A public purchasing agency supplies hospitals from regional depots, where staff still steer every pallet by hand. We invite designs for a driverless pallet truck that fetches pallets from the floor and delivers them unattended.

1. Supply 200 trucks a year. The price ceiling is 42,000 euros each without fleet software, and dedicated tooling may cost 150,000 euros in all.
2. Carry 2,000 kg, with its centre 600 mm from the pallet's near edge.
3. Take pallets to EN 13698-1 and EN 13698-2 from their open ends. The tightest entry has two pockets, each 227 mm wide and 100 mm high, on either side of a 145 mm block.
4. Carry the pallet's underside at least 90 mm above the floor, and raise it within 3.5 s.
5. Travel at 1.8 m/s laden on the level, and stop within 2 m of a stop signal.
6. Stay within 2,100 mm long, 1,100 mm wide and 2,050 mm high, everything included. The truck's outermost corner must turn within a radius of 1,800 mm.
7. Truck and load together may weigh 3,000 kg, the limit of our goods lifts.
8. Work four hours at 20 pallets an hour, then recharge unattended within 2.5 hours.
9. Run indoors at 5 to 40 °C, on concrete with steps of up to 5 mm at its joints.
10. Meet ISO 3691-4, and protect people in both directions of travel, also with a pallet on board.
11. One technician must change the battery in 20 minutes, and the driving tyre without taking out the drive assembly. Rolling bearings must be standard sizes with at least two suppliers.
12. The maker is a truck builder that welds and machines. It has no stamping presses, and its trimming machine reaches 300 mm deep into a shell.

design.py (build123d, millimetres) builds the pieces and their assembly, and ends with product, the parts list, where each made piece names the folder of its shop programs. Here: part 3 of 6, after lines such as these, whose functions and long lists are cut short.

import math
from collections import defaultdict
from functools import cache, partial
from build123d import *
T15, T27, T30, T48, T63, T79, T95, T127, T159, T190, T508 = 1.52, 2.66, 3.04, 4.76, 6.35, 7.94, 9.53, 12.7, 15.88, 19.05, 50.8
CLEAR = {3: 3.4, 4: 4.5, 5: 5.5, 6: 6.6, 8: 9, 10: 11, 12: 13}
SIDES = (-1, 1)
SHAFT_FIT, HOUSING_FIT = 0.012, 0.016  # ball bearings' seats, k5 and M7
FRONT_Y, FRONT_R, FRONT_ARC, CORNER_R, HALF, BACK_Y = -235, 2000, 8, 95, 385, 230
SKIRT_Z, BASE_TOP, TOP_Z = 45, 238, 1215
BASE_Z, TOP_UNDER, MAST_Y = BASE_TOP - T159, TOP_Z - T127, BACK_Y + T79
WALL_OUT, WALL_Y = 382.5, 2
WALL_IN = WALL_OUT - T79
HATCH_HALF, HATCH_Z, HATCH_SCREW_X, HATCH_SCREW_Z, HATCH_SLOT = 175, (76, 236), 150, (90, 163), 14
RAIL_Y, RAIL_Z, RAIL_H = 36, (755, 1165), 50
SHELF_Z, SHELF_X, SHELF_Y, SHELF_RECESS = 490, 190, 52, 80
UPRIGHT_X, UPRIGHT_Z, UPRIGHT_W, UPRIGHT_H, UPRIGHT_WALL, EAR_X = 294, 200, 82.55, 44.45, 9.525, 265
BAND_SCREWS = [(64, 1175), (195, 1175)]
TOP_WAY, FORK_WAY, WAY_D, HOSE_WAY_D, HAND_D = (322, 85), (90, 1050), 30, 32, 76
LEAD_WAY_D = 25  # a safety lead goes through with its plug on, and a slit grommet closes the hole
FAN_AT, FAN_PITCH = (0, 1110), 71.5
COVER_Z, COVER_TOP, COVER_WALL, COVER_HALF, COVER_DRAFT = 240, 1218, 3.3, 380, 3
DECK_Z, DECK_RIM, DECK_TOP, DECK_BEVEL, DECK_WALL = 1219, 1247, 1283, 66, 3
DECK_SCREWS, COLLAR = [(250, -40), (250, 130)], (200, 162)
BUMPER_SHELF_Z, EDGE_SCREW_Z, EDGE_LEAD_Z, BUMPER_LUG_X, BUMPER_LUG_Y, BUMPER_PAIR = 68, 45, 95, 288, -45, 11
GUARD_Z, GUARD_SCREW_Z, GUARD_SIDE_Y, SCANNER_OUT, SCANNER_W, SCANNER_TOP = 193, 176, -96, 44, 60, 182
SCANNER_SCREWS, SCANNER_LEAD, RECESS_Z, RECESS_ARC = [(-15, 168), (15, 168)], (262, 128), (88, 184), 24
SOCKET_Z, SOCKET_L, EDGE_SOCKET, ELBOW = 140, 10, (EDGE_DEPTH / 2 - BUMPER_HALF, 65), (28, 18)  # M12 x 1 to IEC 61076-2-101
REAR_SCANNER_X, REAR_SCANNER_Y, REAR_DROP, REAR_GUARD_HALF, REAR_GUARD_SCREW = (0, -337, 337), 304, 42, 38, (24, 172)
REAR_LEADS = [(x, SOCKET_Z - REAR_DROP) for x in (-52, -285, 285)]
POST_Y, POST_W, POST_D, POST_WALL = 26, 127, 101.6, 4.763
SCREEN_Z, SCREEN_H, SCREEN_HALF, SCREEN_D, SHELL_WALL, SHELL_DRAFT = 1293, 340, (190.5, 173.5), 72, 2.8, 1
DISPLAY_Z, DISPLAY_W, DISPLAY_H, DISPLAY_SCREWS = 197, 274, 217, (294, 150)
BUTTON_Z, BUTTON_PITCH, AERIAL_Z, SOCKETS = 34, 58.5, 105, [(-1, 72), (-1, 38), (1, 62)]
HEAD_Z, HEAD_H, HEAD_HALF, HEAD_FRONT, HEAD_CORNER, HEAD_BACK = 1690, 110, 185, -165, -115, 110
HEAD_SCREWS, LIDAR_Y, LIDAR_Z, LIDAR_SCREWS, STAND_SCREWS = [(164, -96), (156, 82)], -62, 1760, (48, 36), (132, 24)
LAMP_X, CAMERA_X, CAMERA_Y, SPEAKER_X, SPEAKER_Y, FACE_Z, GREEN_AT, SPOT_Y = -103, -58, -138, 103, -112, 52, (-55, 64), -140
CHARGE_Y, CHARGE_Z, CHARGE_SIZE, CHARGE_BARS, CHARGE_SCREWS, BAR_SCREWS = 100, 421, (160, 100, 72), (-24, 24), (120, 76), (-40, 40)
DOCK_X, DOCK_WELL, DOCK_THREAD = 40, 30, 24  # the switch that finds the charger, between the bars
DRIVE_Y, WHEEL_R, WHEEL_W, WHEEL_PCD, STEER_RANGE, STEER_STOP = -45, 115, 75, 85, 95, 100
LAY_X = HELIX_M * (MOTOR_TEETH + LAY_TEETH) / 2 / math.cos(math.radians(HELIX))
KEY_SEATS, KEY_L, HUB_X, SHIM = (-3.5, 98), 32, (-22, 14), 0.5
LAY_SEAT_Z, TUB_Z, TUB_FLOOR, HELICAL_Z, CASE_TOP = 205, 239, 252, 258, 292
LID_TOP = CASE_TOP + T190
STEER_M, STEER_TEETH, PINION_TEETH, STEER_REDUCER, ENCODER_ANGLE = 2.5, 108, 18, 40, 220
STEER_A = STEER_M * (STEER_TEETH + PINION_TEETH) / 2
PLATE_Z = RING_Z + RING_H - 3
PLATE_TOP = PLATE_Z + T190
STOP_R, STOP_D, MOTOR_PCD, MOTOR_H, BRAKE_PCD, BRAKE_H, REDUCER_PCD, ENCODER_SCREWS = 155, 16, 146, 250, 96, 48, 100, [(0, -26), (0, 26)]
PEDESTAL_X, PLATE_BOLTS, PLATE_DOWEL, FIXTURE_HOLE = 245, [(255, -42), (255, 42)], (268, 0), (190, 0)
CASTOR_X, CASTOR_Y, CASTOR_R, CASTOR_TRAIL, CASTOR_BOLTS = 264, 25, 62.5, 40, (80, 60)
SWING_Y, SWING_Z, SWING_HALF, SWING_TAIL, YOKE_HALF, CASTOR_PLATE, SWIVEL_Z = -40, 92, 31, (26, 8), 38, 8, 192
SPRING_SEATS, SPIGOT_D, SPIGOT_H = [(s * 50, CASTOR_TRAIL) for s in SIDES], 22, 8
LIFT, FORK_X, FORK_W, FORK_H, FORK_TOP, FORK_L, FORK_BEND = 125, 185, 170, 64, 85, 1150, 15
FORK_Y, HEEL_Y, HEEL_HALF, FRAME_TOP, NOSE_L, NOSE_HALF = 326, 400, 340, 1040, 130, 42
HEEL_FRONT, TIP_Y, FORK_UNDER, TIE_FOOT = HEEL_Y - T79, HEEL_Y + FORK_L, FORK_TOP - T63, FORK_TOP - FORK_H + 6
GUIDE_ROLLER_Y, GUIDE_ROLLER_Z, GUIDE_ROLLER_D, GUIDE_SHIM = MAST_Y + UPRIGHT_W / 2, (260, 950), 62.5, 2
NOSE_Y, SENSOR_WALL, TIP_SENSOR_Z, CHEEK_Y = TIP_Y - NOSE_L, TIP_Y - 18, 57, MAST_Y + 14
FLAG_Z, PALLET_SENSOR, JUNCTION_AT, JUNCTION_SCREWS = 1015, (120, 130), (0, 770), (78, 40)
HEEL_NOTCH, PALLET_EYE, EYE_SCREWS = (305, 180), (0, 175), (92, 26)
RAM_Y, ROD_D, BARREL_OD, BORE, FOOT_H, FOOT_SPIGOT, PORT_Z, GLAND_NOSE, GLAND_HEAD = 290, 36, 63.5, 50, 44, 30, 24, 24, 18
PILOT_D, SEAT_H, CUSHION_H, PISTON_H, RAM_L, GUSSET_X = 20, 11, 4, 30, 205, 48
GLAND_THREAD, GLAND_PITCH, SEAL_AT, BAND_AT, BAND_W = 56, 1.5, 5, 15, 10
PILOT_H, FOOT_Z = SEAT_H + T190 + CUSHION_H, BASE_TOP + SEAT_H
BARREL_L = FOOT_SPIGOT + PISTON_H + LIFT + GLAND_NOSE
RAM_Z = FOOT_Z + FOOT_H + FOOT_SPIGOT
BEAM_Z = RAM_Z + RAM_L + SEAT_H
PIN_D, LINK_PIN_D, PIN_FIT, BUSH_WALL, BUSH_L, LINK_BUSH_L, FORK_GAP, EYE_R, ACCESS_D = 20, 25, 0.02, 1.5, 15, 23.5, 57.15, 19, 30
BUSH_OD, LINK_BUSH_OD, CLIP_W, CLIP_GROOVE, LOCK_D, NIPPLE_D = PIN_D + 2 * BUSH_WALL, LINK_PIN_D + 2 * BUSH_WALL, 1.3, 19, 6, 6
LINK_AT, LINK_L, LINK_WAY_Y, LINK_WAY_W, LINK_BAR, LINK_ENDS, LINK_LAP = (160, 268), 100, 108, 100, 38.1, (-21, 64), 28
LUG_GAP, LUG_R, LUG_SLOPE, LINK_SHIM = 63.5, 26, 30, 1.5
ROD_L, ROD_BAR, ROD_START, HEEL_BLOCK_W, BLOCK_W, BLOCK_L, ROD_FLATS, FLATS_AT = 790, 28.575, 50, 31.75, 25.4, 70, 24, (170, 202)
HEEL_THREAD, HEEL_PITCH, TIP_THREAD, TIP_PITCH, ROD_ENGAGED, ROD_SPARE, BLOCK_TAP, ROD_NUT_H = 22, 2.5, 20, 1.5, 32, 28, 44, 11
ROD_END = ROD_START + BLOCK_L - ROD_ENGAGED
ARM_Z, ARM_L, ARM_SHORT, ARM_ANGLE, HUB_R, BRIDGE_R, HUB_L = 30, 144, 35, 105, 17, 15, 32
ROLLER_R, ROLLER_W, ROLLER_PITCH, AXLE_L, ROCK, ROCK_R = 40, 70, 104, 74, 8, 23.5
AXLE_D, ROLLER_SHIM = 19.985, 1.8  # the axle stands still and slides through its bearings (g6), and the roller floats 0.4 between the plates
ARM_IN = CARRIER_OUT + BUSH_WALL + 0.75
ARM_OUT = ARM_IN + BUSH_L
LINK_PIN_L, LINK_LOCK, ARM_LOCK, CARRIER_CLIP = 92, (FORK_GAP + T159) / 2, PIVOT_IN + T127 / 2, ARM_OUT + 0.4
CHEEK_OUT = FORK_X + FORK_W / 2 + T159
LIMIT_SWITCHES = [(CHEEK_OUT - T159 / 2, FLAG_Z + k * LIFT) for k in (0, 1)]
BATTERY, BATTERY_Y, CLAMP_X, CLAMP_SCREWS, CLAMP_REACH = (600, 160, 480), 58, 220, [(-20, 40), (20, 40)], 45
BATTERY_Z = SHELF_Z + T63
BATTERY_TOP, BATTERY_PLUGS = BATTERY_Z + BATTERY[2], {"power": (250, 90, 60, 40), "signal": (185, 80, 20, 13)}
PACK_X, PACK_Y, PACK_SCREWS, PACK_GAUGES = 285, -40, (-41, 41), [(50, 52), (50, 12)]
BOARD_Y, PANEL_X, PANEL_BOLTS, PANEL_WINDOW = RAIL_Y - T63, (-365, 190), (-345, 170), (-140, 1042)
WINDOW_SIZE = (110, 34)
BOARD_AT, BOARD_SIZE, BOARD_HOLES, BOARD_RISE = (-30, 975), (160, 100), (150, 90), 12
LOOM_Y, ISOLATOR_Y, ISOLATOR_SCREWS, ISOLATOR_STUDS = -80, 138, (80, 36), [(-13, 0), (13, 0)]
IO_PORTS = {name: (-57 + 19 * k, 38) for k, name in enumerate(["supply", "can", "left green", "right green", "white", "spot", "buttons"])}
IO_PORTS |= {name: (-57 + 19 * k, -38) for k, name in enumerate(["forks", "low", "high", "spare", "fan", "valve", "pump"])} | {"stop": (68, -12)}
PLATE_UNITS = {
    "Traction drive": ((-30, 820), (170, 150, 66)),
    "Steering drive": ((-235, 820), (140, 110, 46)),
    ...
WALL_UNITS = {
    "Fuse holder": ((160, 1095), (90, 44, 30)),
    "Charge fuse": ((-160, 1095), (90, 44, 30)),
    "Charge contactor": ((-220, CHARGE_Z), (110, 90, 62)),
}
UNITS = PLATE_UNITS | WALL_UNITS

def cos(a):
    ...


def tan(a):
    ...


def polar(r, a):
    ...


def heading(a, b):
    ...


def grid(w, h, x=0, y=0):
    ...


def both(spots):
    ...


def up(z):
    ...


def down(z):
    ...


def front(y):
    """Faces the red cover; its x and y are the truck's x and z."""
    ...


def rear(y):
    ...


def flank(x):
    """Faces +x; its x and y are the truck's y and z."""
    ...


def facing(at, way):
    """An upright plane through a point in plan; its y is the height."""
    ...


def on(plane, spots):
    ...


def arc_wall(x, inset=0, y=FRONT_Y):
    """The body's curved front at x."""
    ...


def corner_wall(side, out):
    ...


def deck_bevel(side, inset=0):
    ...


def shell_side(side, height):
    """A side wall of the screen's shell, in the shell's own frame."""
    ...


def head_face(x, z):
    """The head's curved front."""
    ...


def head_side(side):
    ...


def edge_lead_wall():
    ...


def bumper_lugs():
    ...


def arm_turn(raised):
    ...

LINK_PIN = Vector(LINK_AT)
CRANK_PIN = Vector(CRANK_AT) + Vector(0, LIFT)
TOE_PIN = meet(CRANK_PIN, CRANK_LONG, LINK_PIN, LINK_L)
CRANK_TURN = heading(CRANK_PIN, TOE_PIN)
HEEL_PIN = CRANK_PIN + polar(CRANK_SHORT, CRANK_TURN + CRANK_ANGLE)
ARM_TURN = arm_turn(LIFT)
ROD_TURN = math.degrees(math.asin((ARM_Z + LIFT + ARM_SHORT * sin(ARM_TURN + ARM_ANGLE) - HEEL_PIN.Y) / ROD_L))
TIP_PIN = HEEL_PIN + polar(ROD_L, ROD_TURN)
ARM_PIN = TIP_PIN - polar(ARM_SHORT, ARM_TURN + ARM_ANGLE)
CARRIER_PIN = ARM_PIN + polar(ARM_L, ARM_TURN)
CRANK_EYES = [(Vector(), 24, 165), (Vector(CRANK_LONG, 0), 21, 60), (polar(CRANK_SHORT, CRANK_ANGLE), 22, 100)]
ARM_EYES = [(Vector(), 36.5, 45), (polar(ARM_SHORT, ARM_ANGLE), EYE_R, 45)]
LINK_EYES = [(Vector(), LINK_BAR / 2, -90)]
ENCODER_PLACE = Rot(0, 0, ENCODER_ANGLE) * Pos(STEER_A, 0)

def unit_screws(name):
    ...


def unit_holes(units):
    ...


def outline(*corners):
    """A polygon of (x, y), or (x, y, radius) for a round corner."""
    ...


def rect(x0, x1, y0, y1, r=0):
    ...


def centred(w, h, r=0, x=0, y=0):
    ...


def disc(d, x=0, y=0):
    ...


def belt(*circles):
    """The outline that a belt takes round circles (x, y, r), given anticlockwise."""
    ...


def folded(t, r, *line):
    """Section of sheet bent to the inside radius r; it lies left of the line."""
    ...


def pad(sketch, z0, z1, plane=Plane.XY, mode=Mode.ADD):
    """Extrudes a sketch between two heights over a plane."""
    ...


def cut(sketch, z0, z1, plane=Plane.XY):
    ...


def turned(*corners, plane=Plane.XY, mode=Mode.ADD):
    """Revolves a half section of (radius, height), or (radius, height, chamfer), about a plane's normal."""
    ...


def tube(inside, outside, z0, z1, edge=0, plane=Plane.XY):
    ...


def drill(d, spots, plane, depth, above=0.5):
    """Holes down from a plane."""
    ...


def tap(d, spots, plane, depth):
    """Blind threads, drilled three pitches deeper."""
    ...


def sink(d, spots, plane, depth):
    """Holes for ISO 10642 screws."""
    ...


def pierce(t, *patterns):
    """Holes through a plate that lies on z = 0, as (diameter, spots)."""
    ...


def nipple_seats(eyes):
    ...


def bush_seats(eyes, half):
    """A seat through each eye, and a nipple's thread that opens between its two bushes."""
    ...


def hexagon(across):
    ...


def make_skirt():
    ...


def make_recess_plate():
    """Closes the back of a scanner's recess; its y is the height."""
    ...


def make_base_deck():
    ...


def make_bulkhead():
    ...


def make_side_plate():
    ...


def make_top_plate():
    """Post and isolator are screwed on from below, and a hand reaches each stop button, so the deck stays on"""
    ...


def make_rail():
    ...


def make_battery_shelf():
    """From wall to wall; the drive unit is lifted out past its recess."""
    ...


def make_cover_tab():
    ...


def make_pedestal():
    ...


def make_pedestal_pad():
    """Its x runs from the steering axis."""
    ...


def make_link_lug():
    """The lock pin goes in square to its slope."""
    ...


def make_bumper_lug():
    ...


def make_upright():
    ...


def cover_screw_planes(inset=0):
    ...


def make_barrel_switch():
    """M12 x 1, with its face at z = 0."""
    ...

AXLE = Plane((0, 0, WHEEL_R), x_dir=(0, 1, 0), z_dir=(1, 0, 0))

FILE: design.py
def make_guide_stud():
    """From its shim on the cheek. The small side roller in its end is drawn as a boss"""
    end = UPRIGHT_X + UPRIGHT_H - UPRIGHT_WALL - 0.3 - CHEEK_OUT - GUIDE_SHIM
    with BuildPart() as p:
        turned((0, -40), (10, -40, 1), (10, 0), (24, 0), (24, 11.9), (20, 11.9), (20, 35.1), (24, 35.1), (24, 37), (14, 37), (14, end, 2), (0, end))
    return p.part


def make_guide_roller():
    with BuildPart() as p:
        tube(40.06, GUIDE_ROLLER_D, 12, 35, 1.5)
    return p.part


def make_crank():
    with BuildPart() as p:
        pad(belt(*[(centre.X, centre.Y, r) for centre, r, _ in CRANK_EYES]), -T508 / 2, T508 / 2)
        bush_seats(CRANK_EYES, T508 / 2)
    return p.part


def pin_eye(x):
    """A pin's hole in a side plate of the linkage, and the lock pin's across it."""
    pierce(T159, (LINK_PIN_D, [(x, 0)]))
    drill(LOCK_D, [(0, T159 / 2)], facing((x, HUB_R), 90), 2 * HUB_R + 1)


def make_link_plate():
    r = LINK_BAR / 2 - 5
    with BuildPart() as p:
        pad(belt((LINK_ENDS[1] - LINK_LAP + r, 0, r), (LINK_L, 0, HUB_R)), 0, T159)
        pin_eye(LINK_L)
    return p.part


def make_link_block():
    """Along x from its pin."""
    with BuildPart() as p:
        pad(centred(LINK_BAR, FORK_GAP), *LINK_ENDS, flank(0))
        bush_seats(LINK_EYES, FORK_GAP / 2)
    return p.part


def make_rod_bar():
    """Along z from the heel pin. Its two pitches differ by 1 mm, so a turn at its flats, with both ends pinned, sets the fork's tip by 4 mm."""
    bar, shoulder = ROD_BAR / 2, ROD_END + ROD_ENGAGED + ROD_SPARE

    def end(r, pitch):
        root, relief = r - 0.7 * pitch, shoulder - 2 * pitch - 1
        return [(0, ROD_END), (r, ROD_END, 0.8 * pitch), (r, relief), (root, relief), (root, shoulder), (bar, shoulder, 1)]

    with BuildPart() as p:
        turned(*end(HEEL_THREAD / 2, HEEL_PITCH), *[(a, ROD_L - z, *c) for a, z, *c in reversed(end(TIP_THREAD / 2, TIP_PITCH))])
        for s in SIDES:
            cut(centred(ROD_FLATS, ROD_BAR, 0, s * ROD_FLATS), *FLATS_AT)
    return p.part


def tapped_block(width, d, pitch):
    """Along x from its clevis's pin."""
    mouth = flank(ROD_START + BLOCK_L)
    with BuildPart() as p:
        pad(centred(width, FORK_GAP), ROD_START, ROD_START + BLOCK_L, flank(0))
        drill(d, [(0, 0)], mouth, BLOCK_TAP)
        drill(d - pitch, [(0, 0)], mouth, BLOCK_TAP + 3 * pitch)
    return p.part


def make_heel_block():
    return tapped_block(HEEL_BLOCK_W, HEEL_THREAD, HEEL_PITCH)


def make_rod_block():
    return tapped_block(BLOCK_W, TIP_THREAD, TIP_PITCH)


def make_rod_nut():
    """DIN 439."""
    with BuildPart() as p:
        pad(hexagon(32), 0, ROD_NUT_H)
        pierce(ROD_NUT_H, (HEEL_THREAD, [(0, 0)]))
    return p.part


def make_tip_nut():
    """DIN 80705. It runs under a window in the fork's top."""
    with BuildPart() as p:
        pad(hexagon(27), 0, 6)
        pierce(6, (TIP_THREAD, [(0, 0)]))
    return p.part


def make_rod_clevis():
    """Its narrow shank clears the roller arm's hub, and leaves a land on the block for a weld on each edge."""
    with BuildPart() as p:
        pad(disc(2 * HUB_R), 0, T159)
        pad(rect(0, ROD_START + BLOCK_L - 6, -8.5, 8.5), 0, T159)
        fillet([e for e in p.edges().filter_by(Axis.Z) if 0 < e.center().X < HUB_R - 1], HUB_R + 1)
        pin_eye(0)
    return p.part


def arm_pocket():
    """The room for the rollers between a roller arm's cheeks, as (x, z)."""
    return rect(HUB_L + BRIDGE_R, 2 * ARM_L, -ARM_IN, ARM_IN, 6)


@cache
def arm_casting():
    """Hub, lug and both cheeks in one. The notch in each cheek's end stops the carrier's pin."""
    end, eye, low, high = Vector(ARM_L, 0), polar(ARM_SHORT, ARM_ANGLE), -arm_turn(0) - ROCK, ROCK - ARM_TURN
    flanks = [end + polar(r, a) + polar(3, a + s * 90) for r, a, s in ((10, low, -1), (45, low, -1), (45, high, 1), (10, high, 1))]
    with BuildPart() as p:
        pad(belt((0, 0, HUB_R), (HUB_L, 0, BRIDGE_R)), -ARM_OUT, ARM_OUT)
        pad(belt((HUB_L, 0, BRIDGE_R), (ARM_L, 0, ROCK_R + 4)), -ARM_OUT, ARM_OUT)
        cut(arm_pocket(), -40, 40, front(0))
        pad(belt((0, 0, HUB_R), (HUB_L - 2, 0, BRIDGE_R), (eye.X, eye.Y, EYE_R)), -T508 / 2, T508 / 2)
        cut(outline(*flanks) - disc(2 * ROCK_R - 8, ARM_L), -ARM_OUT, ARM_OUT)
    return p.part


def make_roller_arm():
    with BuildPart() as p:
        add(arm_casting())
        bush_seats(ARM_EYES, ARM_OUT)
        drill(BUSH_OD, [(ARM_L, 0)], up(ARM_OUT), 2 * ARM_OUT + 1)
    return p.part


def make_carrier_plate():
    half = ROLLER_PITCH / 2
    with BuildPart() as p:
        pad(belt((-half, 0, 18), (0, 0, 21), (half, 0, 18), (0, 0, 21)), 0, T95)
        pierce(T95, (PIN_D, [(0, 0)]), (6, [(ROCK_R, 0)]))
        sink(10, both([(half, 0)]), up(T95), T95)
    return p.part


def make_roller_axle():
    with BuildPart() as p:
        tube(0, AXLE_D, -AXLE_L / 2, AXLE_L / 2, 0.8)
        tap(10, [(0, 0)], up(AXLE_L / 2), 20)
        tap(10, [(0, 0)], down(-AXLE_L / 2), 20)
    return p.part


def make_load_roller():
    w, seat = ROLLER_W / 2, (47 - HOUSING_FIT) / 2
    with BuildPart() as p:
        turned((seat, -w), (ROLLER_R, -w, 3), (ROLLER_R, w, 3), (seat, w), (seat, w - 14), (20.5, w - 14), (20.5, 14 - w), (seat, 14 - w))
    return p.part


def make_carrier_pin():
    """With a DIN 471 groove at each end."""
    r, floor, clip = (PIN_D - PIN_FIT) / 2, CLIP_GROOVE / 2, CARRIER_CLIP
    half = [(r, clip), (floor, clip), (floor, clip + CLIP_W), (r, clip + CLIP_W), (r, clip + 4, 0.8), (0, clip + 4)]
    with BuildPart() as p:
        turned(*[(a, -z, *c) for a, z, *c in reversed(half)], *half)
    return p.part


def locked_pin(length, lock):
    """With a hole for its lock pin so far from its middle."""
    with BuildPart() as p:
        tube(0, LINK_PIN_D - PIN_FIT, -length / 2, length / 2, 0.8)
        drill(LOCK_D, [(0, lock)], facing((LINK_PIN_D / 2, 0), 0), LINK_PIN_D + 1)
    return p.part


def make_link_pin():
    return locked_pin(LINK_PIN_L, LINK_LOCK)


def make_arm_pin():
    return locked_pin(FORK_W - 2, ARM_LOCK)


def make_flanged_bush(d, length):
    """ISO 3547, from the underside of its flange."""
    bore, seat = d / 2 + 0.02, d / 2 + BUSH_WALL + 0.025
    with BuildPart() as p:
        turned((bore, -length), (seat, -length, 0.5), (seat, 0), (d / 2 + 5, 0), (d / 2 + 5, BUSH_WALL), (bore, BUSH_WALL, 0.6))
    return p.part


def make_grease_nipple():
    """DIN 3405 A, flush. Its taper thread is drawn straight, and its ball is left out"""
    with BuildPart() as p:
        turned((0, -4), (NIPPLE_D / 2, -4, 0.5), (NIPPLE_D / 2, 0), (0, 0))
        pad(hexagon(7), 0, 3)
        turned((0, -4), (0.8, -4), (0.8, 1.2), (2.8, 3), (0, 3), mode=Mode.SUBTRACT)
    return p.part


# ---------------------------------------------------------------- lift cylinder


def make_cylinder_foot():
    """Its long spigot keeps the piston's seal away from the weld."""
    r, spigot, top = BARREL_OD / 2 - 0.5, BORE / 2 - 0.1, FOOT_H + FOOT_SPIGOT
    with BuildPart() as p:
        turned((0, -PILOT_H), (PILOT_D / 2, -PILOT_H, 0.5), (PILOT_D / 2, 0), (r, 0, 0.5), (r, FOOT_H, 2), (spigot, FOOT_H), (spigot, top, 1), (0, top))
        tap(12, [(0, 0)], down(-PILOT_H), 29)
        drill(8, [(0, 0)], up(top), top - PORT_Z)
        drill(13.157, [(0, PORT_Z)], front(-r), 14)  # Rp 1/4 to ISO 7: the fitting's taper seals in the thread
        drill(11.8, [(0, PORT_Z)], front(-r), r + 5)
    return p.part


def make_conical_seat():
    """DIN 6319 D, on z = 0."""
    with BuildPart() as p:
        turned((11.6, 0), (18, 0), (18, 7.5), (15.5, 7.5), (11.6, 7.5 - 3.9 * tan(30)))
    return p.part


def make_spherical_washer():
    """DIN 6319 C, as it lies in its seat."""
    radius = 27
    with BuildPart() as p:
        tube(21, 36, 0, SEAT_H)
        with Locations((0, 0, 7.5 - 15.5 * tan(30) + radius / cos(30))):
            Sphere(radius, mode=Mode.INTERSECT)
    return p.part


def make_cylinder_barrel():
    top, inside, outside, thread = BARREL_L, BORE / 2, BARREL_OD / 2, GLAND_THREAD / 2
    mouth = [(thread, top, 0.8), (thread, top - GLAND_NOSE), (thread + 0.5, top - GLAND_NOSE), (thread + 0.5, top - GLAND_NOSE - 4), (inside, top - GLAND_NOSE - 4, 1)]
    with BuildPart() as p:
        turned((inside, 0), (outside, 0, 2), (outside, top, 0.5), *mouth)
        drill(3, [(0, top - GLAND_NOSE - 2)], facing((outside, 0), 0), 7)  # the rod side breathes here
    return p.part

def make_cylinder_gland():
    """From the barrel's end."""
    bore, r, thread = ROD_D / 2 + 0.1, BARREL_OD / 2 - 0.5, GLAND_THREAD / 2
    outside = [(thread, -GLAND_NOSE, 1.2), (thread, -4), (thread - 1.2, -4), (thread - 1.2, 0), (r, 0), (r, GLAND_HEAD, 1)]
    inside = [(22, GLAND_HEAD), (22, GLAND_HEAD - 5), (bore, GLAND_HEAD - 5), (bore, 0), (ROD_D / 2 + 1.5, 0), (ROD_D / 2 + 1.5, -BAND_W), (bore, -BAND_W), (bore, -GLAND_NOSE, 0.5)]
    with BuildPart() as p:
        turned(*outside, *inside)
        for s in SIDES:
            drill(6, [(0, 8)], facing((s * r, 0), s * 90 - 90), 5)  # for the hook spanner
    return p.part


def make_piston():
    """Piston and rod in one."""
    top, r = RAM_L + PILOT_H, BORE / 2 - 0.15
    seal = [(r, SEAL_AT), (BORE / 2 - 4, SEAL_AT), (BORE / 2 - 4, SEAL_AT + 6.3), (r, SEAL_AT + 6.3)]
    band = [(r, BAND_AT), (BORE / 2 - 1.5, BAND_AT), (BORE / 2 - 1.5, BAND_AT + BAND_W), (r, BAND_AT + BAND_W)]
    with BuildPart() as p:
        turned((0, 0), (r, 0, 1), *seal, *band, (r, PISTON_H), (ROD_D / 2, PISTON_H), (ROD_D / 2, RAM_L, 0.5), (PILOT_D / 2, RAM_L), (PILOT_D / 2, top, 0.5), (0, top))
        tap(12, [(0, 0)], up(top), 29)
    return p.part


def make_guide_band(inside, outside):
    with BuildPart() as p:
        tube(inside, outside, 0.1, BAND_W - 0.1)
        cut(rect(0, outside, -1, 1), 0, BAND_W)
    return p.part


def make_hose_fitting():
    """Its taper thread is drawn straight"""
    with BuildPart() as p:
        turned((3.5, -11), (6.578, -11, 0.6), (6.578, 1), (9, 1), (9, 44, 1), (3.5, 44))
        pad(hexagon(19), 1, 9)
        pad(hexagon(19), 24, 36)
        drill(7, [(0, 0)], up(44), 56)
    return p.part


# ---------------------------------------------------------------- supply and electronics


def make_battery():
    """Its handle and its keyed plugs are at the door's end."""
    w, d, h = BATTERY
    with BuildPart() as p:
        pad(rect(-w / 2, w / 2, BATTERY_Y, BATTERY_Y + d, 6), BATTERY_Z, BATTERY_TOP - 30)
        pad(rect(-w / 2 - 1, w / 2 + 1, BATTERY_Y - 1, BATTERY_Y + d + 1, 7), BATTERY_TOP - 30, BATTERY_TOP)
        grip = centred(120, 140, 20, w / 2, BATTERY_Y + d / 2) - centred(88, 112, 8, w / 2, BATTERY_Y + d / 2)
        pad(grip, BATTERY_Z + h / 3 - 10, BATTERY_Z + h / 3 + 10)
        for x, y, length, width in BATTERY_PLUGS.values():
            pad(centred(length, width, 3, x, y), BATTERY_TOP, BATTERY_TOP + 28)
        drill(8, both([(CLAMP_X, BACK_Y - CLAMP_REACH)]), up(BATTERY_TOP), 16)
    return p.part


def make_battery_clamp():
    """Its heel is at the origin."""
    with BuildPart() as p:
        pad(folded(T48, 6, (-CLAMP_REACH - 16, 0), (0, 0), (0, 56)), -35, 35, flank(0))
        drill(CLEAR[8], [(0, -CLAMP_REACH)], up(T48), T48 + 1)
        drill(CLEAR[8], CLAMP_SCREWS, front(-T48), T48 + 1)
    return p.part


def make_power_pack():
    """Tank, gear pump, check, relief and lowering valves, pressure switch and sensor, motor and start solenoid, from the tank's flange."""
    back = RAIL_Y - PACK_Y
    with BuildPart() as p:
        pad(rect(-62, 62, -62, back, 4), 0, 64)
        pad(disc(16, -25, 32), 62, 116, front(0))
        pad(centred(38, 38, 4, -25, 32), 70, 110, front(0))
        pad(Pos(28, 32) * hexagon(22), 62, 84, front(0))
        for x, z in PACK_GAUGES:
            pad(disc(18, x, z), 62, 100, front(0))
        pad(Pos(48, back - 16) * hexagon(19), -30, 0)
        turned((0, -160), (58, -160, 12), (58, -14), (54, -10), (54, 0), (0, 0))
        pad(disc(26, 0, -38), 50, 76, front(0))
        turned((0, 64), (59, 64), (59, 84), (57, 84), (57, 222), (59, 222), (59, 256, 6), (20, 256), (20, 262), (0, 262))
        pad(centred(50, 56, 6, 0, 190), 50, 100, front(0))
        for x in (-13, 13):
            pad(disc(14, x, 204), 100, 112, front(0))
        drill(10, [(x, RAIL_H / 2) for x in PACK_SCREWS], rear(back), 20)
    return p.part


def make_electronics_plate():
    with BuildPart() as p:
        pad(rect(*PANEL_X, RAIL_Z[0] - RAIL_H / 2, RAIL_Z[1] + RAIL_H / 2, 8), 0, T63)
        cut(centred(*WINDOW_SIZE, 12, *PANEL_WINDOW), 0, T63)
        pierce(T63, (CLEAR[8], [(x, z) for x in PANEL_BOLTS for z in RAIL_Z]), (4, unit_holes(PLATE_UNITS)), (3, grid(*BOARD_HOLES, *BOARD_AT)))
    return p.part


def in_rows(pitch, *rows):
    """Named places in centred rows of (height, names)."""
    return {name: (pitch * (k - names.count(",") / 2), y) for y, names in rows for k, name in enumerate(names.split(", "))}


# Plugs and studs on each unit's face, from its centre; each plug takes one lead
PLUGS = {
    "Traction drive": in_rows(27, (48, "bus, torque off, encoder, battery, logic")),
    "Steering drive": in_rows(36, (34, "plus, minus, logic"), (0, "torque off, bus in, bus out"), (-34, "servo, servo encoder, steering encoder")),
    "Safety controller": in_rows(
        22,
        (36, "left stop, right stop, reset, pendant, computer, supply, lift"),
        (12, "edge, left scanner, right scanner, centre scanner, outer scanner, right outer scanner, forks in, forks out"),
        (-12, "dock, charge, angle, centre, precharge, contactor 1, contactor 2"),
        (-36, "steering, bus, traction, pressure, encoder, brake 1, brake 2"),
    ),
    "Computer": in_rows(30, (30, "router, camera, display, sounder, service")) | in_rows(60, (-30, "safety, can, supply")),
    "Router": in_rows(27, (18, "left aerial, right aerial, left socket, right socket"), (-18, "lidar, pallet camera, supply, computer")),
    "Converter": in_rows(24, (20, "pallet camera, display, head"), (0, "router, computer, minus"), (-20, "safety, board, plus")),
    "Branch fuses": in_rows(24, (34, "steering logic, traction logic, converter"), (10, "precharge out, steering, precharge in")),
    "Brake buffer": in_rows(24, (0, "in, coil, laden")),
    "Precharge unit": in_rows(24, (0, "out, coil, in")),
    "Contactor": in_rows(0, (-18, "coil")),
    "Charge contactor": in_rows(0, (0, "coil")),
}
STUDS = {
    "Traction drive": in_rows(28, (-48, "U, V, W, minus, plus")),
    "Fuse holder": in_rows(38, (0, "out, in")),
    "Charge fuse": in_rows(38, (0, "out, in")),
    "Branch fuses": in_rows(25, (-26, "live, between, switched")),
    "Charge contactor": in_rows(40, (CHARGE_BARS[1], "plus, plus bar"), (CHARGE_BARS[0], "minus, minus bar")),
    "Contactor": in_rows(34, (12, "out, in")),
}
PLUG_H = 14


def terminals(kind, unit):
    return kind.get(unit.split("-")[0], {})


def control_unit(name):
    """A bought unit with a flange on each side, its keyed plugs and its booted studs."""
    w, h, d = UNITS[name][1]
    with BuildPart() as p:
        pad(centred(w, h, 3), 0, 4)
        pad(centred(w - 26, h, 3), 4, d)
        for x, y in terminals(PLUGS, name).values():
            pad(centred(20, 13, 2, x, y), d, d + PLUG_H)
            pad(centred(5, 4, 0, x, y + 7), d, d + PLUG_H - 4)
        for x, y in terminals(STUDS, name).values():
            pad(disc(20, x, y), d, d + PLUG_H)
        pierce(4, (CLEAR[4], unit_screws(name)))
    return p.part


def make_computer():
    w, _, d = UNITS["Computer"][1]
    with BuildPart() as p:
        add(control_unit("Computer"))
        for y in range(-16, 17, 8):
            cut(centred(w, 4, 0, 0, y), d - 14, d)
    return p.part


def make_isolator():
    """Its flange lies under the top plate, and its knob reaches up through the deck."""
    knob = DECK_TOP + 4 - TOP_UNDER
    with BuildPart() as p:
        pad(centred(92, 48, 4), -4, 0)
        pad(centred(62, 48, 6), 0, knob - 16)
        tube(0, 34, knob - 16, knob, 1)
        pad(centred(10, 32, 3), knob, knob + 16)
        for x, y in ISOLATOR_STUDS:
            pad(disc(20, x, y), -26, -4)
        drill(CLEAR[4], grid(*ISOLATOR_SCREWS), up(0), 5)
    return p.part


def make_io_board():
    with BuildPart() as p:
        pad(centred(*BOARD_SIZE), 0, 1.6)
        pierce(1.6, (3.2, grid(*BOARD_HOLES)))
    return p.part


def make_fan():
    with BuildPart() as p:
        pad(centred(80, 80, 5), 0, 25)
        pierce(25, (76, [(0, 0)]), (CLEAR[4], grid(FAN_PITCH, FAN_PITCH)))
        tube(0, 32, 0, 22)
        with PolarLocations(27, 7), Locations(Location((0, 0, 12), (40, 0, 0))):
            Box(25, 20, 1.5)
    return p.part


def make_pallet_camera():
    """Its lenses look through the heel plate, toward -z."""
    with BuildPart() as p:
        pad(centred(104, 40, 3), 0, 4)
        pad(centred(78, 40, 4), 4, 30)
        for x in (-16, 16):
            pad(disc(20, x), -4, 0)
        pierce(4, (CLEAR[4], grid(*EYE_SCREWS)))
    return p.part


def make_junction_box():
    with BuildPart() as p:
        pad(centred(90, 54, 3), 0, 4)
        pad(centred(64, 54, 4), 4, 34)
        pierce(4, (CLEAR[4], grid(*JUNCTION_SCREWS)))
    return p.part


# ---------------------------------------------------------------- standard parts

CAP_HEAD = {3: (5.5, 2.5), 4: (7, 3), 5: (8.5, 4), 6: (10, 5), 8: (13, 6), 10: (16, 8), 12: (18, 10)}
BUTTON_HEAD = {3: (5.7, 2), 4: (7.6, 2.5), 5: (9.5, 3), 6: (10.5, 4), 8: (14, 5), 10: (17.5, 6)}
ACROSS_FLATS = {4: 7, 6: 10, 8: 13, 10: 16, 12: 18, 20: 30}
WASHERS = {4: (4.3, 9, 0.8), 6: (6.4, 12, 1.6)}
NUT_HEIGHT = {"ISO4032 M4": 3.2, "ISO4032 M8": 6.8, "ISO4035 M8": 4, "ISO4035 M12x1": 6, "ISO4032 M20": 18, "ISO7040 M12": 14.4}
# bore, outside, width, and the diameter at which the rings meet
BEARINGS = {
    "6202": (15, 35, 11, 21.4), "6204": (20, 47, 14, 28.6), "7204": (20, 47, 14, 30.5),
    "30205": (25, 52, 16.25, 38), "32007": (35, 62, 18, 46), "32008": (40, 68, 19, 52),
}  # fmt: skip
CONTACT_ANGLE, RACE_W = 40, 3  # of the 7204-B


@cache
def make_standard(name):
    """A screw, nut, washer, insert, gland or dowel by its standard and size."""
    kind, size = name.split()
    d, length = ([float(v) for v in size.lstrip("M").split("x")] + [0])[:2]
    shank = [(0, -length), (d / 2, -length, min(0.12 * d, 0.6)), (d / 2, 0)]
    with BuildPart() as p:
        if name in NUT_HEIGHT:
            pad(hexagon(ACROSS_FLATS[d]), 0, NUT_HEIGHT[name])
            pierce(NUT_HEIGHT[name], (d, [(0, 0)]))
        elif kind == "ISO7089":
            tube(*WASHERS[d][:2], 0, WASHERS[d][2])
        elif kind == "INSERT":
            tube(d, d + 1, -length, 0)
        elif kind == "GLAND":
            turned((5, -8), (d / 2, -8), (d / 2, 0), (7.6, 0), (7.6, 5.5), (10.6, 5.5), (10.6, 19), (7.6, 25), (5, 25))
            pad(hexagon(19) - disc(10), 0, 3.5)
        elif kind == "ISO4762":
            head, key = CAP_HEAD[d]
            turned(*shank, (head / 2, 0), (head / 2, d, 0.1 * d), (0, d))
            cut(hexagon(key), 0.45 * d, d)
        elif kind == "ISO7380":
            head, key = BUTTON_HEAD[d]
            turned(*shank, (head / 2, 0), (head / 2, 0.08 * d), (0.45 * head, 0.22 * d), (0.35 * head, 0.42 * d), (0.21 * head, 0.55 * d), (0, 0.55 * d))
            cut(hexagon(key), 0.2 * d, d)
        elif kind == "ISO10642":
            turned(*shank[:2], (d / 2, -0.62 * d), (1.12 * d, 0), (0, 0))
            cut(hexagon(BUTTON_HEAD[d][1]), -0.44 * d, 0)
        elif kind == "ISO4017":
            turned(*shank, (0, 0))
            pad(hexagon(ACROSS_FLATS[d]), 0, 0.63 * d)
        elif kind == "ISO4026":
            turned(*shank, (0, 0))
            cut(hexagon(d / 2), -0.39 * d, 0)
        elif kind == "TAPPING":
            turned((0, -length), (0.4, -length), (d / 2, 0.8 * d - length), (d / 2, 0), (4, 0), (4, 2), (2.6, 3.5), (0, 3.5))
        elif kind == "ISO2338":
            tube(0, d, 0, length, 0.1 * d)
    return p.part


def make_bearing_ring(number, outer):
    bore, outside, width, between = BEARINGS[number]
    with BuildPart() as p:
        tube(between + 0.6, outside, 0, width, 0.3) if outer else tube(bore, between, 0, width)
    return p.part


def make_angular_ring(number, outer):
    """Balls and seals are drawn in one with the outer ring, which rests on the inner ring's shoulder at the contact angle"""
    bore, outside, width, between = BEARINGS[number]
    high = (between + 0.6 if outer else between) / 2
    low = high - RACE_W * tan(CONTACT_ANGLE)
    race = [(high, 0), (high, (width - RACE_W) / 2), (low, (width + RACE_W) / 2), (low, width)]
    seat = [(outside / 2, width, 0.3), (outside / 2, 0, 0.3)] if outer else [(bore / 2, width), (bore / 2, 0)]
    with BuildPart() as p:
        turned(*race, *seat)
    return p.part


def make_ring(inside, outside, height):
    """A seal, shim or washer."""
    with BuildPart() as p:
        tube(inside, outside, 0, height)
    return p.part


def make_grommet(hole, bore, length):
    """Its retaining lip is drawn as a plain tight shank"""
    with BuildPart() as p:
        turned((bore / 2, -length), (hole / 2 + 0.02, -length, 0.3), (hole / 2 + 0.02, 0), (hole / 2 + 3, 0), (hole / 2 + 3, 2, 0.8), (bore / 2, 2, 0.8))
    return p.part


def make_slit_grommet():
    with BuildPart() as p:
        add(make_grommet(LEAD_WAY_D, 6, 7.8))
        cut(rect(-0.15, 0.15, -LEAD_WAY_D, 0), -8, 2)
    return p.part


def make_window_grommet():
    w, h = WINDOW_SIZE
    with BuildPart() as p:
        pad(centred(w + 0.04, h + 0.04, 12), -T63, 0)
        pad(centred(w + 5, h + 5, 14.5), 0, 2)
        cut(centred(w - 4, h - 4, 10), -T63, 2)
    return p.part


def make_o_ring(bore, cord):
    with BuildPart() as p:
        Torus((bore + cord) / 2, cord / 2)
    return p.part


def make_key(w, h, length):
    """DIN 6885 A, h9 wide, along z, lying on x = 0."""
    with BuildPart() as p:
        pad(belt(*[(0, s * (length - w) / 2, w / 2 - 0.01) for s in SIDES]), 0, h, flank(0))
    return p.part


def make_spring_pin(d, length):
    """As driven in, without its slot"""
    with BuildPart() as p:
        tube(0.6 * d, d, -length / 2, length / 2, 0.3)
    return p.part


def make_circlip(groove, width, t):
    """DIN 471, sprung onto the floor of its groove and widest opposite its gap, without its eyes"""
    with BuildPart() as p:
        pad(disc(groove - 0.1 + 1.35 * width, 0.325 * width), 0, t)
        pierce(t, (groove - 0.1, [(0, 0)]))
        cut(rect(-groove, 0, -1.5, 1.5), 0, t)
    return p.part


# ---------------------------------------------------------------- assembly

# Every screw and nut in metal is set with medium threadlocker, and so is the cylinder's gland
STANDARD = {
    "Hatch screw": "ISO7380 M6x14", "Panel screw": "ISO7380 M6x10", "Cover screw": "ISO7380 M6x14", "Band screw": "ISO7380 M6x12", "Deck screw": "ISO7380 M6x12",
    "Guard screw": "ISO7380 M6x14", "Scanner screw": "ISO7380 M4x10", "Bumper screw": "ISO7380 M8x14", "Edge screw": "ISO7380 M6x12", "Crosshead screw": "ISO4762 M10x16",
    "Post bolt": "ISO4017 M10x25", "Screen bolt": "ISO7380 M4x8", "Shell screw": "ISO7380 M4x10", "Shell insert": "INSERT M4x8", "Display screw": "TAPPING 4.2x13", "Head screw": "ISO7380 M4x10",
    "Cap screw": "ISO4762 M8x18", "Cap dowel": "ISO2338 6x18", "Stand screw": "ISO4762 M4x8", "Lidar screw": "ISO4762 M4x10", "Sensor screw": "ISO7380 M4x12", "Spot lamp nut": "ISO4032 M8",
    "Lamp nut": "ISO4035 M12x1", "Socket nut": "ISO4035 M12x1", "Aerial nut": "ISO4035 M8", "Switch nut": "ISO4035 M12x1", "Dock nut": "ISO4035 M12x1",
    "Block screw": "ISO4762 M6x25", "Bar screw": "ISO10642 M6x20", "Holster screw": "ISO7380 M4x14",
    "Side cover screw": "ISO4762 M6x20", "Lid screw": "ISO4762 M8x25", "Lid dowel": "ISO2338 8x24", "Stop pin": "ISO2338 16x60", "Wheel screw": "ISO4762 M10x25",
    "Motor screw": "ISO4762 M6x25", "Brake screw": "ISO4762 M6x60", "Encoder screw": "ISO4762 M4x12", "Inner ring screw": "ISO4762 M8x65", "Outer ring screw": "ISO4762 M8x35",
    "Reducer screw": "ISO4762 M6x25", "Pinion screw": "ISO4762 M6x16", "Pinion set screw": "ISO4026 M5x10", "End screw": "ISO4762 M12x30", "Drive plate screw": "ISO4762 M12x35",
    "Pedestal dowel": "ISO2338 10x28", "Castor bolt": "ISO4017 M8x22", "Castor axle": "ISO4017 M12x80", "Castor nut": "ISO7040 M12", "Guide nut": "ISO4032 M20", "Axle screw": "ISO10642 M10x25",
    "Strip screw": "ISO10642 M6x14", "Camera screw": "ISO4762 M4x10", "Hatch washer": "ISO7089 M6",
    "Clamp screw": "ISO4762 M8x12", "Battery screw": "ISO4762 M8x16", "Pack screw": "ISO4762 M10x25", "Plate screw": "ISO4762 M8x14", "Unit screw": "ISO4762 M4x10",
    "Board screw": "ISO7380 M3x6", "Fan screw": "ISO4762 M4x30", "Junction screw": "ISO4762 M4x10", "Isolator screw": "ISO4762 M4x10",
    "Band washer": "ISO7089 M6", "Deck washer": "ISO7089 M6", "Head washer": "ISO7089 M4", "Cable gland": "GLAND M16",
}  # fmt: skip
COPIES = defaultdict(list)
BODY, PLACE, SHAPE = {}, {}, {}
FLIP = Rot(180, 0, 0)


def fit(name, body, shape, *places):
    """Copies of a piece on a body, or on a body each; {} in a body's name stands for its side. A standard part needs no shape."""
    shape, out = shape or make_standard(STANDARD[name]), []
    for k, place in enumerate(places or [Location()]):
        place, copy = Location(place) if isinstance(place, Plane) else place, f"{name}-{len(COPIES[name]) + 1}"
        COPIES[name].append(copy)
        BODY[copy] = (body if isinstance(body, str) else body[k]).format("left" if place.position.X < 0 else "right")
        PLACE[copy], SHAPE[copy] = place, place * shape
        out.append(SHAPE[copy])
    return out


def lifted(z, *places):
    return [(Location(p) if isinstance(p, Plane) else p) * Pos(0, 0, z) for p in places]


def under(z, *places):
    """Upside down, so far below each place."""
    return [p * FLIP for p in lifted(-z, *places)]


def pivots(pin, turn=0):
    """A pivot of the linkage in each fork; its z lies along the truck's x."""
    return [Pos(s * FORK_X, pin.X, pin.Y) * Rot(turn, 0, 0) * Location(Plane.YZ) for s in SIDES]


def outboard(places):
    """A left and a right pivot, each with its z toward its own flank."""
    return [places[0] * FLIP, places[1]]


def astride(half_gap, t, places):
    """A plate on each side of a gap."""
    return [p * Pos(0, 0, z) for p in places for z in (-half_gap - t, half_gap)]


def opposed(z, places):
    """A copy at z, and one turned over at -z."""
    return [q for p in places for q in (p * Pos(0, 0, z), p * FLIP * Pos(0, 0, z))]


def outward(x, spots):
    """Screw heads on both flanks, at (y, z)."""
    return [Location(Plane((s * x, y, z), z_dir=(s, 0, 0))) for s in SIDES for y, z in spots]


def along_x(place, x=0):
    """So far along a place's x, which becomes its z."""
    return place * Pos(x, 0) * Rot(0, 90, 0)


def at(place, spots, z=0):
    return [place * Pos(x, y, z) for x, y in spots]


# ---------------------------------------------------------------- joins, steps and cables

X, Y, Z = Vector(1, 0, 0), Vector(0, 1, 0), Vector(0, 0, 1)


def xyz(v):
    return [round(c, 3) for c in Vector(v)]


def copies(names):
    """'Fork, Cheek-2' gives both forks and the second cheek."""
    return [c for name in names.split(", ") for c in COPIES.get(name) or [name]] if isinstance(names, str) else names


def on_body(body, names):
    return [c for c in copies(names) if BODY[c] == body]


def on_side(side, names):
    return [c for c in copies(names) if extent(c).center().X * side > 0]


@cache
def extent(copy):
    return SHAPE[copy].bounding_box()


def joined(kind, first, second):
    """Joins the copies of these pieces wherever two meet on one body."""
    near = lambda a, b: all(p < q + 0.6 for p, q in zip([*a.min, *b.min], [*b.max, *a.max]))
    return [[a, b, kind] for a in copies(first) for b in copies(second) if BODY[a] == BODY[b] and near(extent(a), extent(b))]


def hinge(body, parent, place, axis, **more):
    return {"name": body, "type": "hinge", "on": parent, "moves": body, "at": xyz(place.position), "axis": xyz(axis), **more}


def put(names, way=Z, travel=100, **more):
    return [{"put": copies(names), "from": xyz(way), "travel": travel, **more}]


def moved(names, *path, **more):
    """By several straight moves, given from its place outward."""
    return [{"put": copies(names), "path": [xyz(p) for p in path], **more}]


def slid(names, travel=60, *then):
    """Each copy along its own axis, and by further moves if it lies deep inside."""
    ways = defaultdict(list)
    for copy in copies(names):
        ways[tuple(xyz(Plane(PLACE[copy]).z_dir))].append(copy)
    return [step for way, some in ways.items() for step in (moved(some, Vector(way) * travel, *then) if then else put(some, way, travel))]


def each(names, way=Z, travel=100):
    """One after the other."""
    return [step for copy in copies(names) for step in put([copy], way, travel)]


def from_flanks(names):
    return [step for s in SIDES for step in put(on_side(s, names), X * s)]


def group(name, *steps):
    return [{"group": name, "steps": [step for some in steps for step in some]}]


def spot(place, x=0, y=0, z=0):
    return (place * Pos(x, y, z)).position


def run(d, *way, finish="black rubber", bend=3.5):
    """A cable through corners, rounded to so many diameters; a body's name says what carries the corners after it."""
    body, corners, through = "chassis", [], []
    for item in way:
        if isinstance(item, str):
            body = item
        elif not corners or (Vector(item) - corners[-1][1]).length > 0.01:
            corners.append((body, Vector(item)))
    legs = [b - a for (_, a), (_, b) in zip(corners, corners[1:])]
    for (body, p), come, go in zip(corners, [legs[0], *legs], [*legs, legs[-1]]):
        reach = bend * d * math.tan(math.radians(come.get_angle(go)) / 2)
        for leg, s in ((come, -1), (go, 1)):
            q = p + leg.normalized() * s * reach
            if not through or (q - Vector(through[-1][1])).length > 0.5:
                through.append([body, xyz(q), xyz(leg.normalized())])
    return {"d": d, "finish": finish, "through": through}


def hung(*runs):
    """One cable of several runs, which hangs free between them."""
    return runs[0] | {"through": [point for some in runs for point in some["through"]]}


def wall_of(unit):
    return BACK_Y if unit in WALL_UNITS else BOARD_Y


def port(unit, name, kind=PLUGS, shift=0):
    (x, z), (_, _, depth) = UNITS[unit]
    dx, dz = terminals(kind, unit)[name]
    return Vector(x + dx + shift, wall_of(unit) - depth - PLUG_H, z + dz)


def stud(unit, name, shift=0):
    """Several lugs may share a stud."""
    return port(unit, name, STUDS, shift)


def header(name):
    x, z = IO_PORTS[name]
    return Vector(BOARD_AT[0] + x, BOARD_Y - BOARD_RISE - 1.6, BOARD_AT[1] + z)


def into(end, y=LOOM_Y):
    """The last two corners, from the loom in front of the units."""
    return (end.X, y, end.Z), end


def link(d, a, b, y=LOOM_Y, **more):
    return run(d, *reversed(into(a, y)), *into(b, y), **more)


def by_window(k, end):
    """From above the battery through the electronics plate's window."""
    x, z = PANEL_WINDOW[0] + 12 * k, PANEL_WINDOW[1]
    return (x, 90, z), (x, LOOM_Y, z), *into(end)


def by_post(k, start, z):
    """From a unit into the post and up to a height; the k-th cable of the bundle."""
    x, y = 6 * (k % 6) - 15, 8 + 6 * (k // 6)
    return *reversed(into(start, LOOM_Y - 25)), (x, LOOM_Y - 25, TOP_UNDER - 14), (x, y, TOP_UNDER - 14), (x, y, z)


def coil(x, y, top, turns, r=13, pitch=12):
    """A cord's coils, downward from a height."""
    return [["chassis", xyz(Vector(x, y, top - pitch * k / 4) + polar(r, 90 * k)), xyz((polar(r, 90 * k + 90) - Z * (pitch / math.tau)).normalized())] for k in range(4 * turns + 1)]


if __name__ == "__main__":
    UP, DRIVE, HEAD = Pos(0, 0, LIFT), Pos(0, DRIVE_Y), Pos(0, 0, HEAD_Z)
    WHEEL, LAY, MOTOR = DRIVE * Location(AXLE), DRIVE * Pos(LAY_X, 0), DRIVE * Pos(0, 0, LID_TOP)
    ROTOR = MOTOR * Rot(0, 0, 180)
    ON_PLATE = DRIVE * Pos(0, 0, PLATE_TOP)
    SERVO, ENCODER = ON_PLATE * Pos(-STEER_A, 0), ON_PLATE * ENCODER_PLACE
    SERVO_SHAFT, ENCODER_SHAFT = SERVO * Rot(0, 0, 180 / PINION_TEETH), ENCODER * Rot(0, 0, 180 + 180 / PINION_TEETH)
    PEDESTALS = [DRIVE * Rot(0, 0, 90 - s * 90) for s in SIDES]
    CASTORS = [Pos(s * CASTOR_X, CASTOR_Y) for s in SIDES]
    CASTOR_AXLES = [c * Pos(0, CASTOR_TRAIL, CASTOR_R) * Location(Plane.YZ) for c in CASTORS]
    SWINGS = [c * Pos(0, SWING_Y, SWING_Z) * Rot(0, 90 * s, 0) for c, s in zip(CASTORS, SIDES)]
    SPRINGS = [p for c in CASTORS for p in at(c, SPRING_SEATS, SWING_Z)]
    CYLINDER, PISTON = Pos(0, RAM_Y, FOOT_Z), UP * Pos(0, RAM_Y, RAM_Z)
    SEATS, SEAT_BODIES = [Pos(0, RAM_Y, BASE_TOP), UP * Pos(0, RAM_Y, BEAM_Z) * FLIP], ["chassis", "fork frame"]
    GLAND = CYLINDER * Pos(0, 0, FOOT_H + BARREL_L)
    FORKS = [UP * Pos(s * FORK_X, 0) for s in SIDES]
    STUDS_OUT = outward(CHEEK_OUT + GUIDE_SHIM, [(GUIDE_ROLLER_Y, z + LIFT) for z in GUIDE_ROLLER_Z])
    LINKS, CRANKS, RODS = pivots(LINK_PIN, heading(LINK_PIN, TOE_PIN)), pivots(CRANK_PIN, CRANK_TURN), pivots(HEEL_PIN, ROD_TURN)
    ARMS, HUBS, CARRIERS = pivots(ARM_PIN, ARM_TURN), outboard(pivots(ARM_PIN, -90)), pivots(CARRIER_PIN)
    ROLLERS = [c * Pos(s * ROLLER_PITCH / 2, 0) for c in CARRIERS for s in SIDES]
    ROLLER_BODIES = [f"{side} {end} roller" for side in ("left", "right") for end in ("near", "far")]
    GUIDE_BODIES = [f"{side} {end} guide roller" for side in ("left", "right") for end in ("lower", "upper")]
    CLEVISES = [q for p in RODS for q in (p, p * Pos(ROD_L, 0) * Rot(0, 180, 0))]
    # The five short pins of a side, each turned to the way that its lock pin comes from, and the body that it is locked in
    SHORT_PINS = lifted((LUG_GAP + T127) / 2 - LINK_LOCK, *outboard(pivots(LINK_PIN, 90 + LUG_SLOPE)))
    for pin, way in ((TOE_PIN, heading(LINK_PIN, TOE_PIN) - 90), (CRANK_PIN, 0), (HEEL_PIN, ROD_TURN - 90), (TIP_PIN, ROD_TURN + 90)):
        SHORT_PINS += outboard(pivots(pin, way))
    SHORT_PIN_BODIES = [body for body in ("chassis", "{} link", "fork frame", "{} rod", "{} rod") for _ in SIDES]
    # Shims locate the link at its top, the crank at its pivot and the rod at its heel; their other ends float 1.7 each way
    SHIMMED = [p for pin, gap in ((LINK_PIN, LUG_GAP), (CRANK_PIN, FORK_GAP), (HEEL_PIN, FORK_GAP)) for p in opposed(gap / 2 - LINK_SHIM - 0.1, pivots(pin))]
    SHIMMED_BODIES = SHORT_PIN_BODIES[:2] + SHORT_PIN_BODIES[4:8]
    GREASED = (("{} link", LINKS, LINK_EYES, FORK_GAP), ("{} crank", CRANKS, CRANK_EYES, T508), ("{} roller arm", ARMS, ARM_EYES[1:], T508), ("{} roller arm", ARMS, ARM_EYES[:1], 2 * ARM_OUT))
    BUSH_BODIES, BUSHES = zip(*[(body, q) for body, places, eyes, width in GREASED for p in places for q in opposed(width / 2, [p * Pos(centre) for centre, _, _ in eyes])])
    NIPPLE_BODIES, NIPPLES = zip(*[(body, p * Location(seat)) for body, places, eyes, _ in GREASED for p in places for seat in nipple_seats(eyes)])
    SCREEN_BACK = Location(front(POST_Y - POST_D / 2)) * Pos(0, SCREEN_Z)
    SHELL = SCREEN_BACK * Pos(0, 0, T30)
    DISPLAY = SHELL * Pos(0, DISPLAY_Z, SCREEN_D - 2)
    LOCK, *BUTTONS = at(SHELL, [(k * BUTTON_PITCH, BUTTON_Z) for k in (-2, -1, 1, 2)], SCREEN_D - 1.5)
    SOCKET_PLACES = [SHELL * Location(shell_side(s, z)) for s, z in SOCKETS]
    SERVICE = SHELL * Pos(0, BUTTON_Z, SCREEN_D - 1.5)
    AERIALS = [SHELL * Location(shell_side(s, AERIAL_Z)) * Rot(0, 0, -90 * s) for s in SIDES]
    GREENS = [HEAD * Location(head_side(s)) for s in SIDES]
    WHITE = HEAD * Location(head_face(LAMP_X, FACE_Z + 3))
    STOPS = [Location(deck_bevel(s)) for s in SIDES]
    CORNERS = [Location(corner_wall(s, SCANNER_OUT)) for s in SIDES]
    SCANNERS = [*CORNERS, *[Pos(x, 0, -REAR_DROP) * Location(rear(REAR_SCANNER_Y)) for x in REAR_SCANNER_X]]
    LEAD_PLUGS = [c * Pos(0, SOCKET_Z, -SCANNER_W / 2) * FLIP * Rot(0, 0, turn) for c, turn in zip(SCANNERS, (0, 180, 0, 180, 0))] + under(0, *on(front(0), [EDGE_SOCKET]))
    CHARGER = Location(Plane((-WALL_OUT, CHARGE_Y, CHARGE_Z), x_dir=(0, -1, 0), z_dir=(-1, 0, 0)))
    DOCK = CHARGER * Pos(DOCK_X, 0, CHARGE_SIZE[2]) * FLIP
    PACK = Pos(PACK_X, PACK_Y, RAIL_Z[0] - RAIL_H / 2)
    PANEL = Location(front(BOARD_Y))
    UNIT = {name: Location(front(wall_of(name))) * Pos(*spot) for name, (spot, _) in UNITS.items()}
    JUNCTION, EYE = at(UP * Location(front(HEEL_FRONT)), [JUNCTION_AT, PALLET_EYE])
    CLAMPS = [Pos(s * CLAMP_X, BACK_Y, BATTERY_TOP) for s in SIDES]
    ENDS = [*under(T190 + CUSHION_H, *SEATS), *under(-HUB_X[0], WHEEL)]
    END_BODIES = [*SEAT_BODIES, "drive wheel"]
    LIMITS, SEATED = on(front(MAST_Y + 3), LIMIT_SWITCHES), at(UP * Location(front(HEEL_Y)), both([PALLET_SENSOR]))
    TIPS = at(UP * Location(front(SENSOR_WALL + 2)), both([(FORK_X, TIP_SENSOR_Z)]))
    CENTRE = DRIVE * Pos(STOP_R, 0, CASE_TOP + 62)
    COVER_FIXINGS, BAND_FIXINGS = [Location(w) * Pos(0, z) for w, z in cover_screw_planes()], outward(WALL_OUT + 3, BAND_SCREWS)

    DECK_FIXINGS, HEAD_FIXINGS = on(up(DECK_TOP), both(DECK_SCREWS)), at(HEAD, both(HEAD_SCREWS), HEAD_H)
    HATCH_FIXINGS = [p for s in SIDES for p in on(arc_wall(s * HATCH_SCREW_X).offset(T27), [(0, z) for z in HATCH_SCREW_Z])]
    SKIRT_LEADS = [*[Location(arc_wall(s * SCANNER_LEAD[0])) * Pos(0, SCANNER_LEAD[1]) for s in SIDES], Location(edge_lead_wall()) * Pos(0, EDGE_LEAD_Z)]
    LEAD_WAYS = [*SKIRT_LEADS, *on(front(BACK_Y), REAR_LEADS), *on(flank(-WALL_IN), [(CHARGE_Y - DOCK_X, CHARGE_Z)])]
    ISOLATOR = Pos(0, ISOLATOR_Y, TOP_UNDER)
    switch, way_grommet = make_barrel_switch(), make_grommet(WAY_D, 24, 7.8)

    assembly = Compound(children=[
        *fit("Skirt", "chassis", make_skirt()),  # Skirt
        *fit("Recess plate", "chassis", make_recess_plate(), *[corner_wall(s, (CORNER_R - T95) * cos(RECESS_ARC + 2) - CORNER_R) for s in SIDES]),  # Recess plate
        *fit("Base deck", "chassis", make_base_deck(), up(BASE_Z)),  # Base deck
        *fit("Bulkhead", "chassis", make_bulkhead(), front(MAST_Y)),  # Bulkhead
        *fit("Side plate", "chassis", make_side_plate(), flank(-WALL_OUT), flank(WALL_IN)),  # Side plate
        *fit("Top plate", "chassis", make_top_plate(), up(TOP_UNDER)),  # Top plate
        *fit("Rail", "chassis", make_rail(), *on(front(RAIL_Y + T79), [(0, z) for z in RAIL_Z])),  # Rail
        *fit("Battery shelf", "chassis", make_battery_shelf(), up(SHELF_Z - T79)),  # Battery shelf
        *fit("Cover tab", "chassis", make_cover_tab(), *[Location(w) * Pos(0, z) for w, z in cover_screw_planes(COVER_WALL + T79)]),  # Cover tab
        *fit("Pedestal", "chassis", make_pedestal(), *[p * Pos(PEDESTAL_X, 0, BASE_TOP) for p in PEDESTALS]),  # Pedestal
        *fit("Pedestal pad", "chassis", make_pedestal_pad(), *lifted(PLATE_Z - T190, *PEDESTALS)),  # Pedestal pad
        *fit("Link lug", "chassis", make_link_lug(), *astride(LUG_GAP / 2, T127, [Location(flank(s * FORK_X)) for s in SIDES])),  # Link lug
        *fit("Bumper lug", "chassis", make_bumper_lug(), *[Plane(w.origin, -w.x_dir, (0, 0, 1)).offset(BUMPER_SHELF_Z - T95) for w in bumper_lugs()]),  # Bumper lug
        *fit("Upright", "chassis", make_upright(), *[Pos(s * (UPRIGHT_X + UPRIGHT_H), GUIDE_ROLLER_Y, UPRIGHT_Z) * Rot(0, 0, s * 90) for s in SIDES]),  # Upright
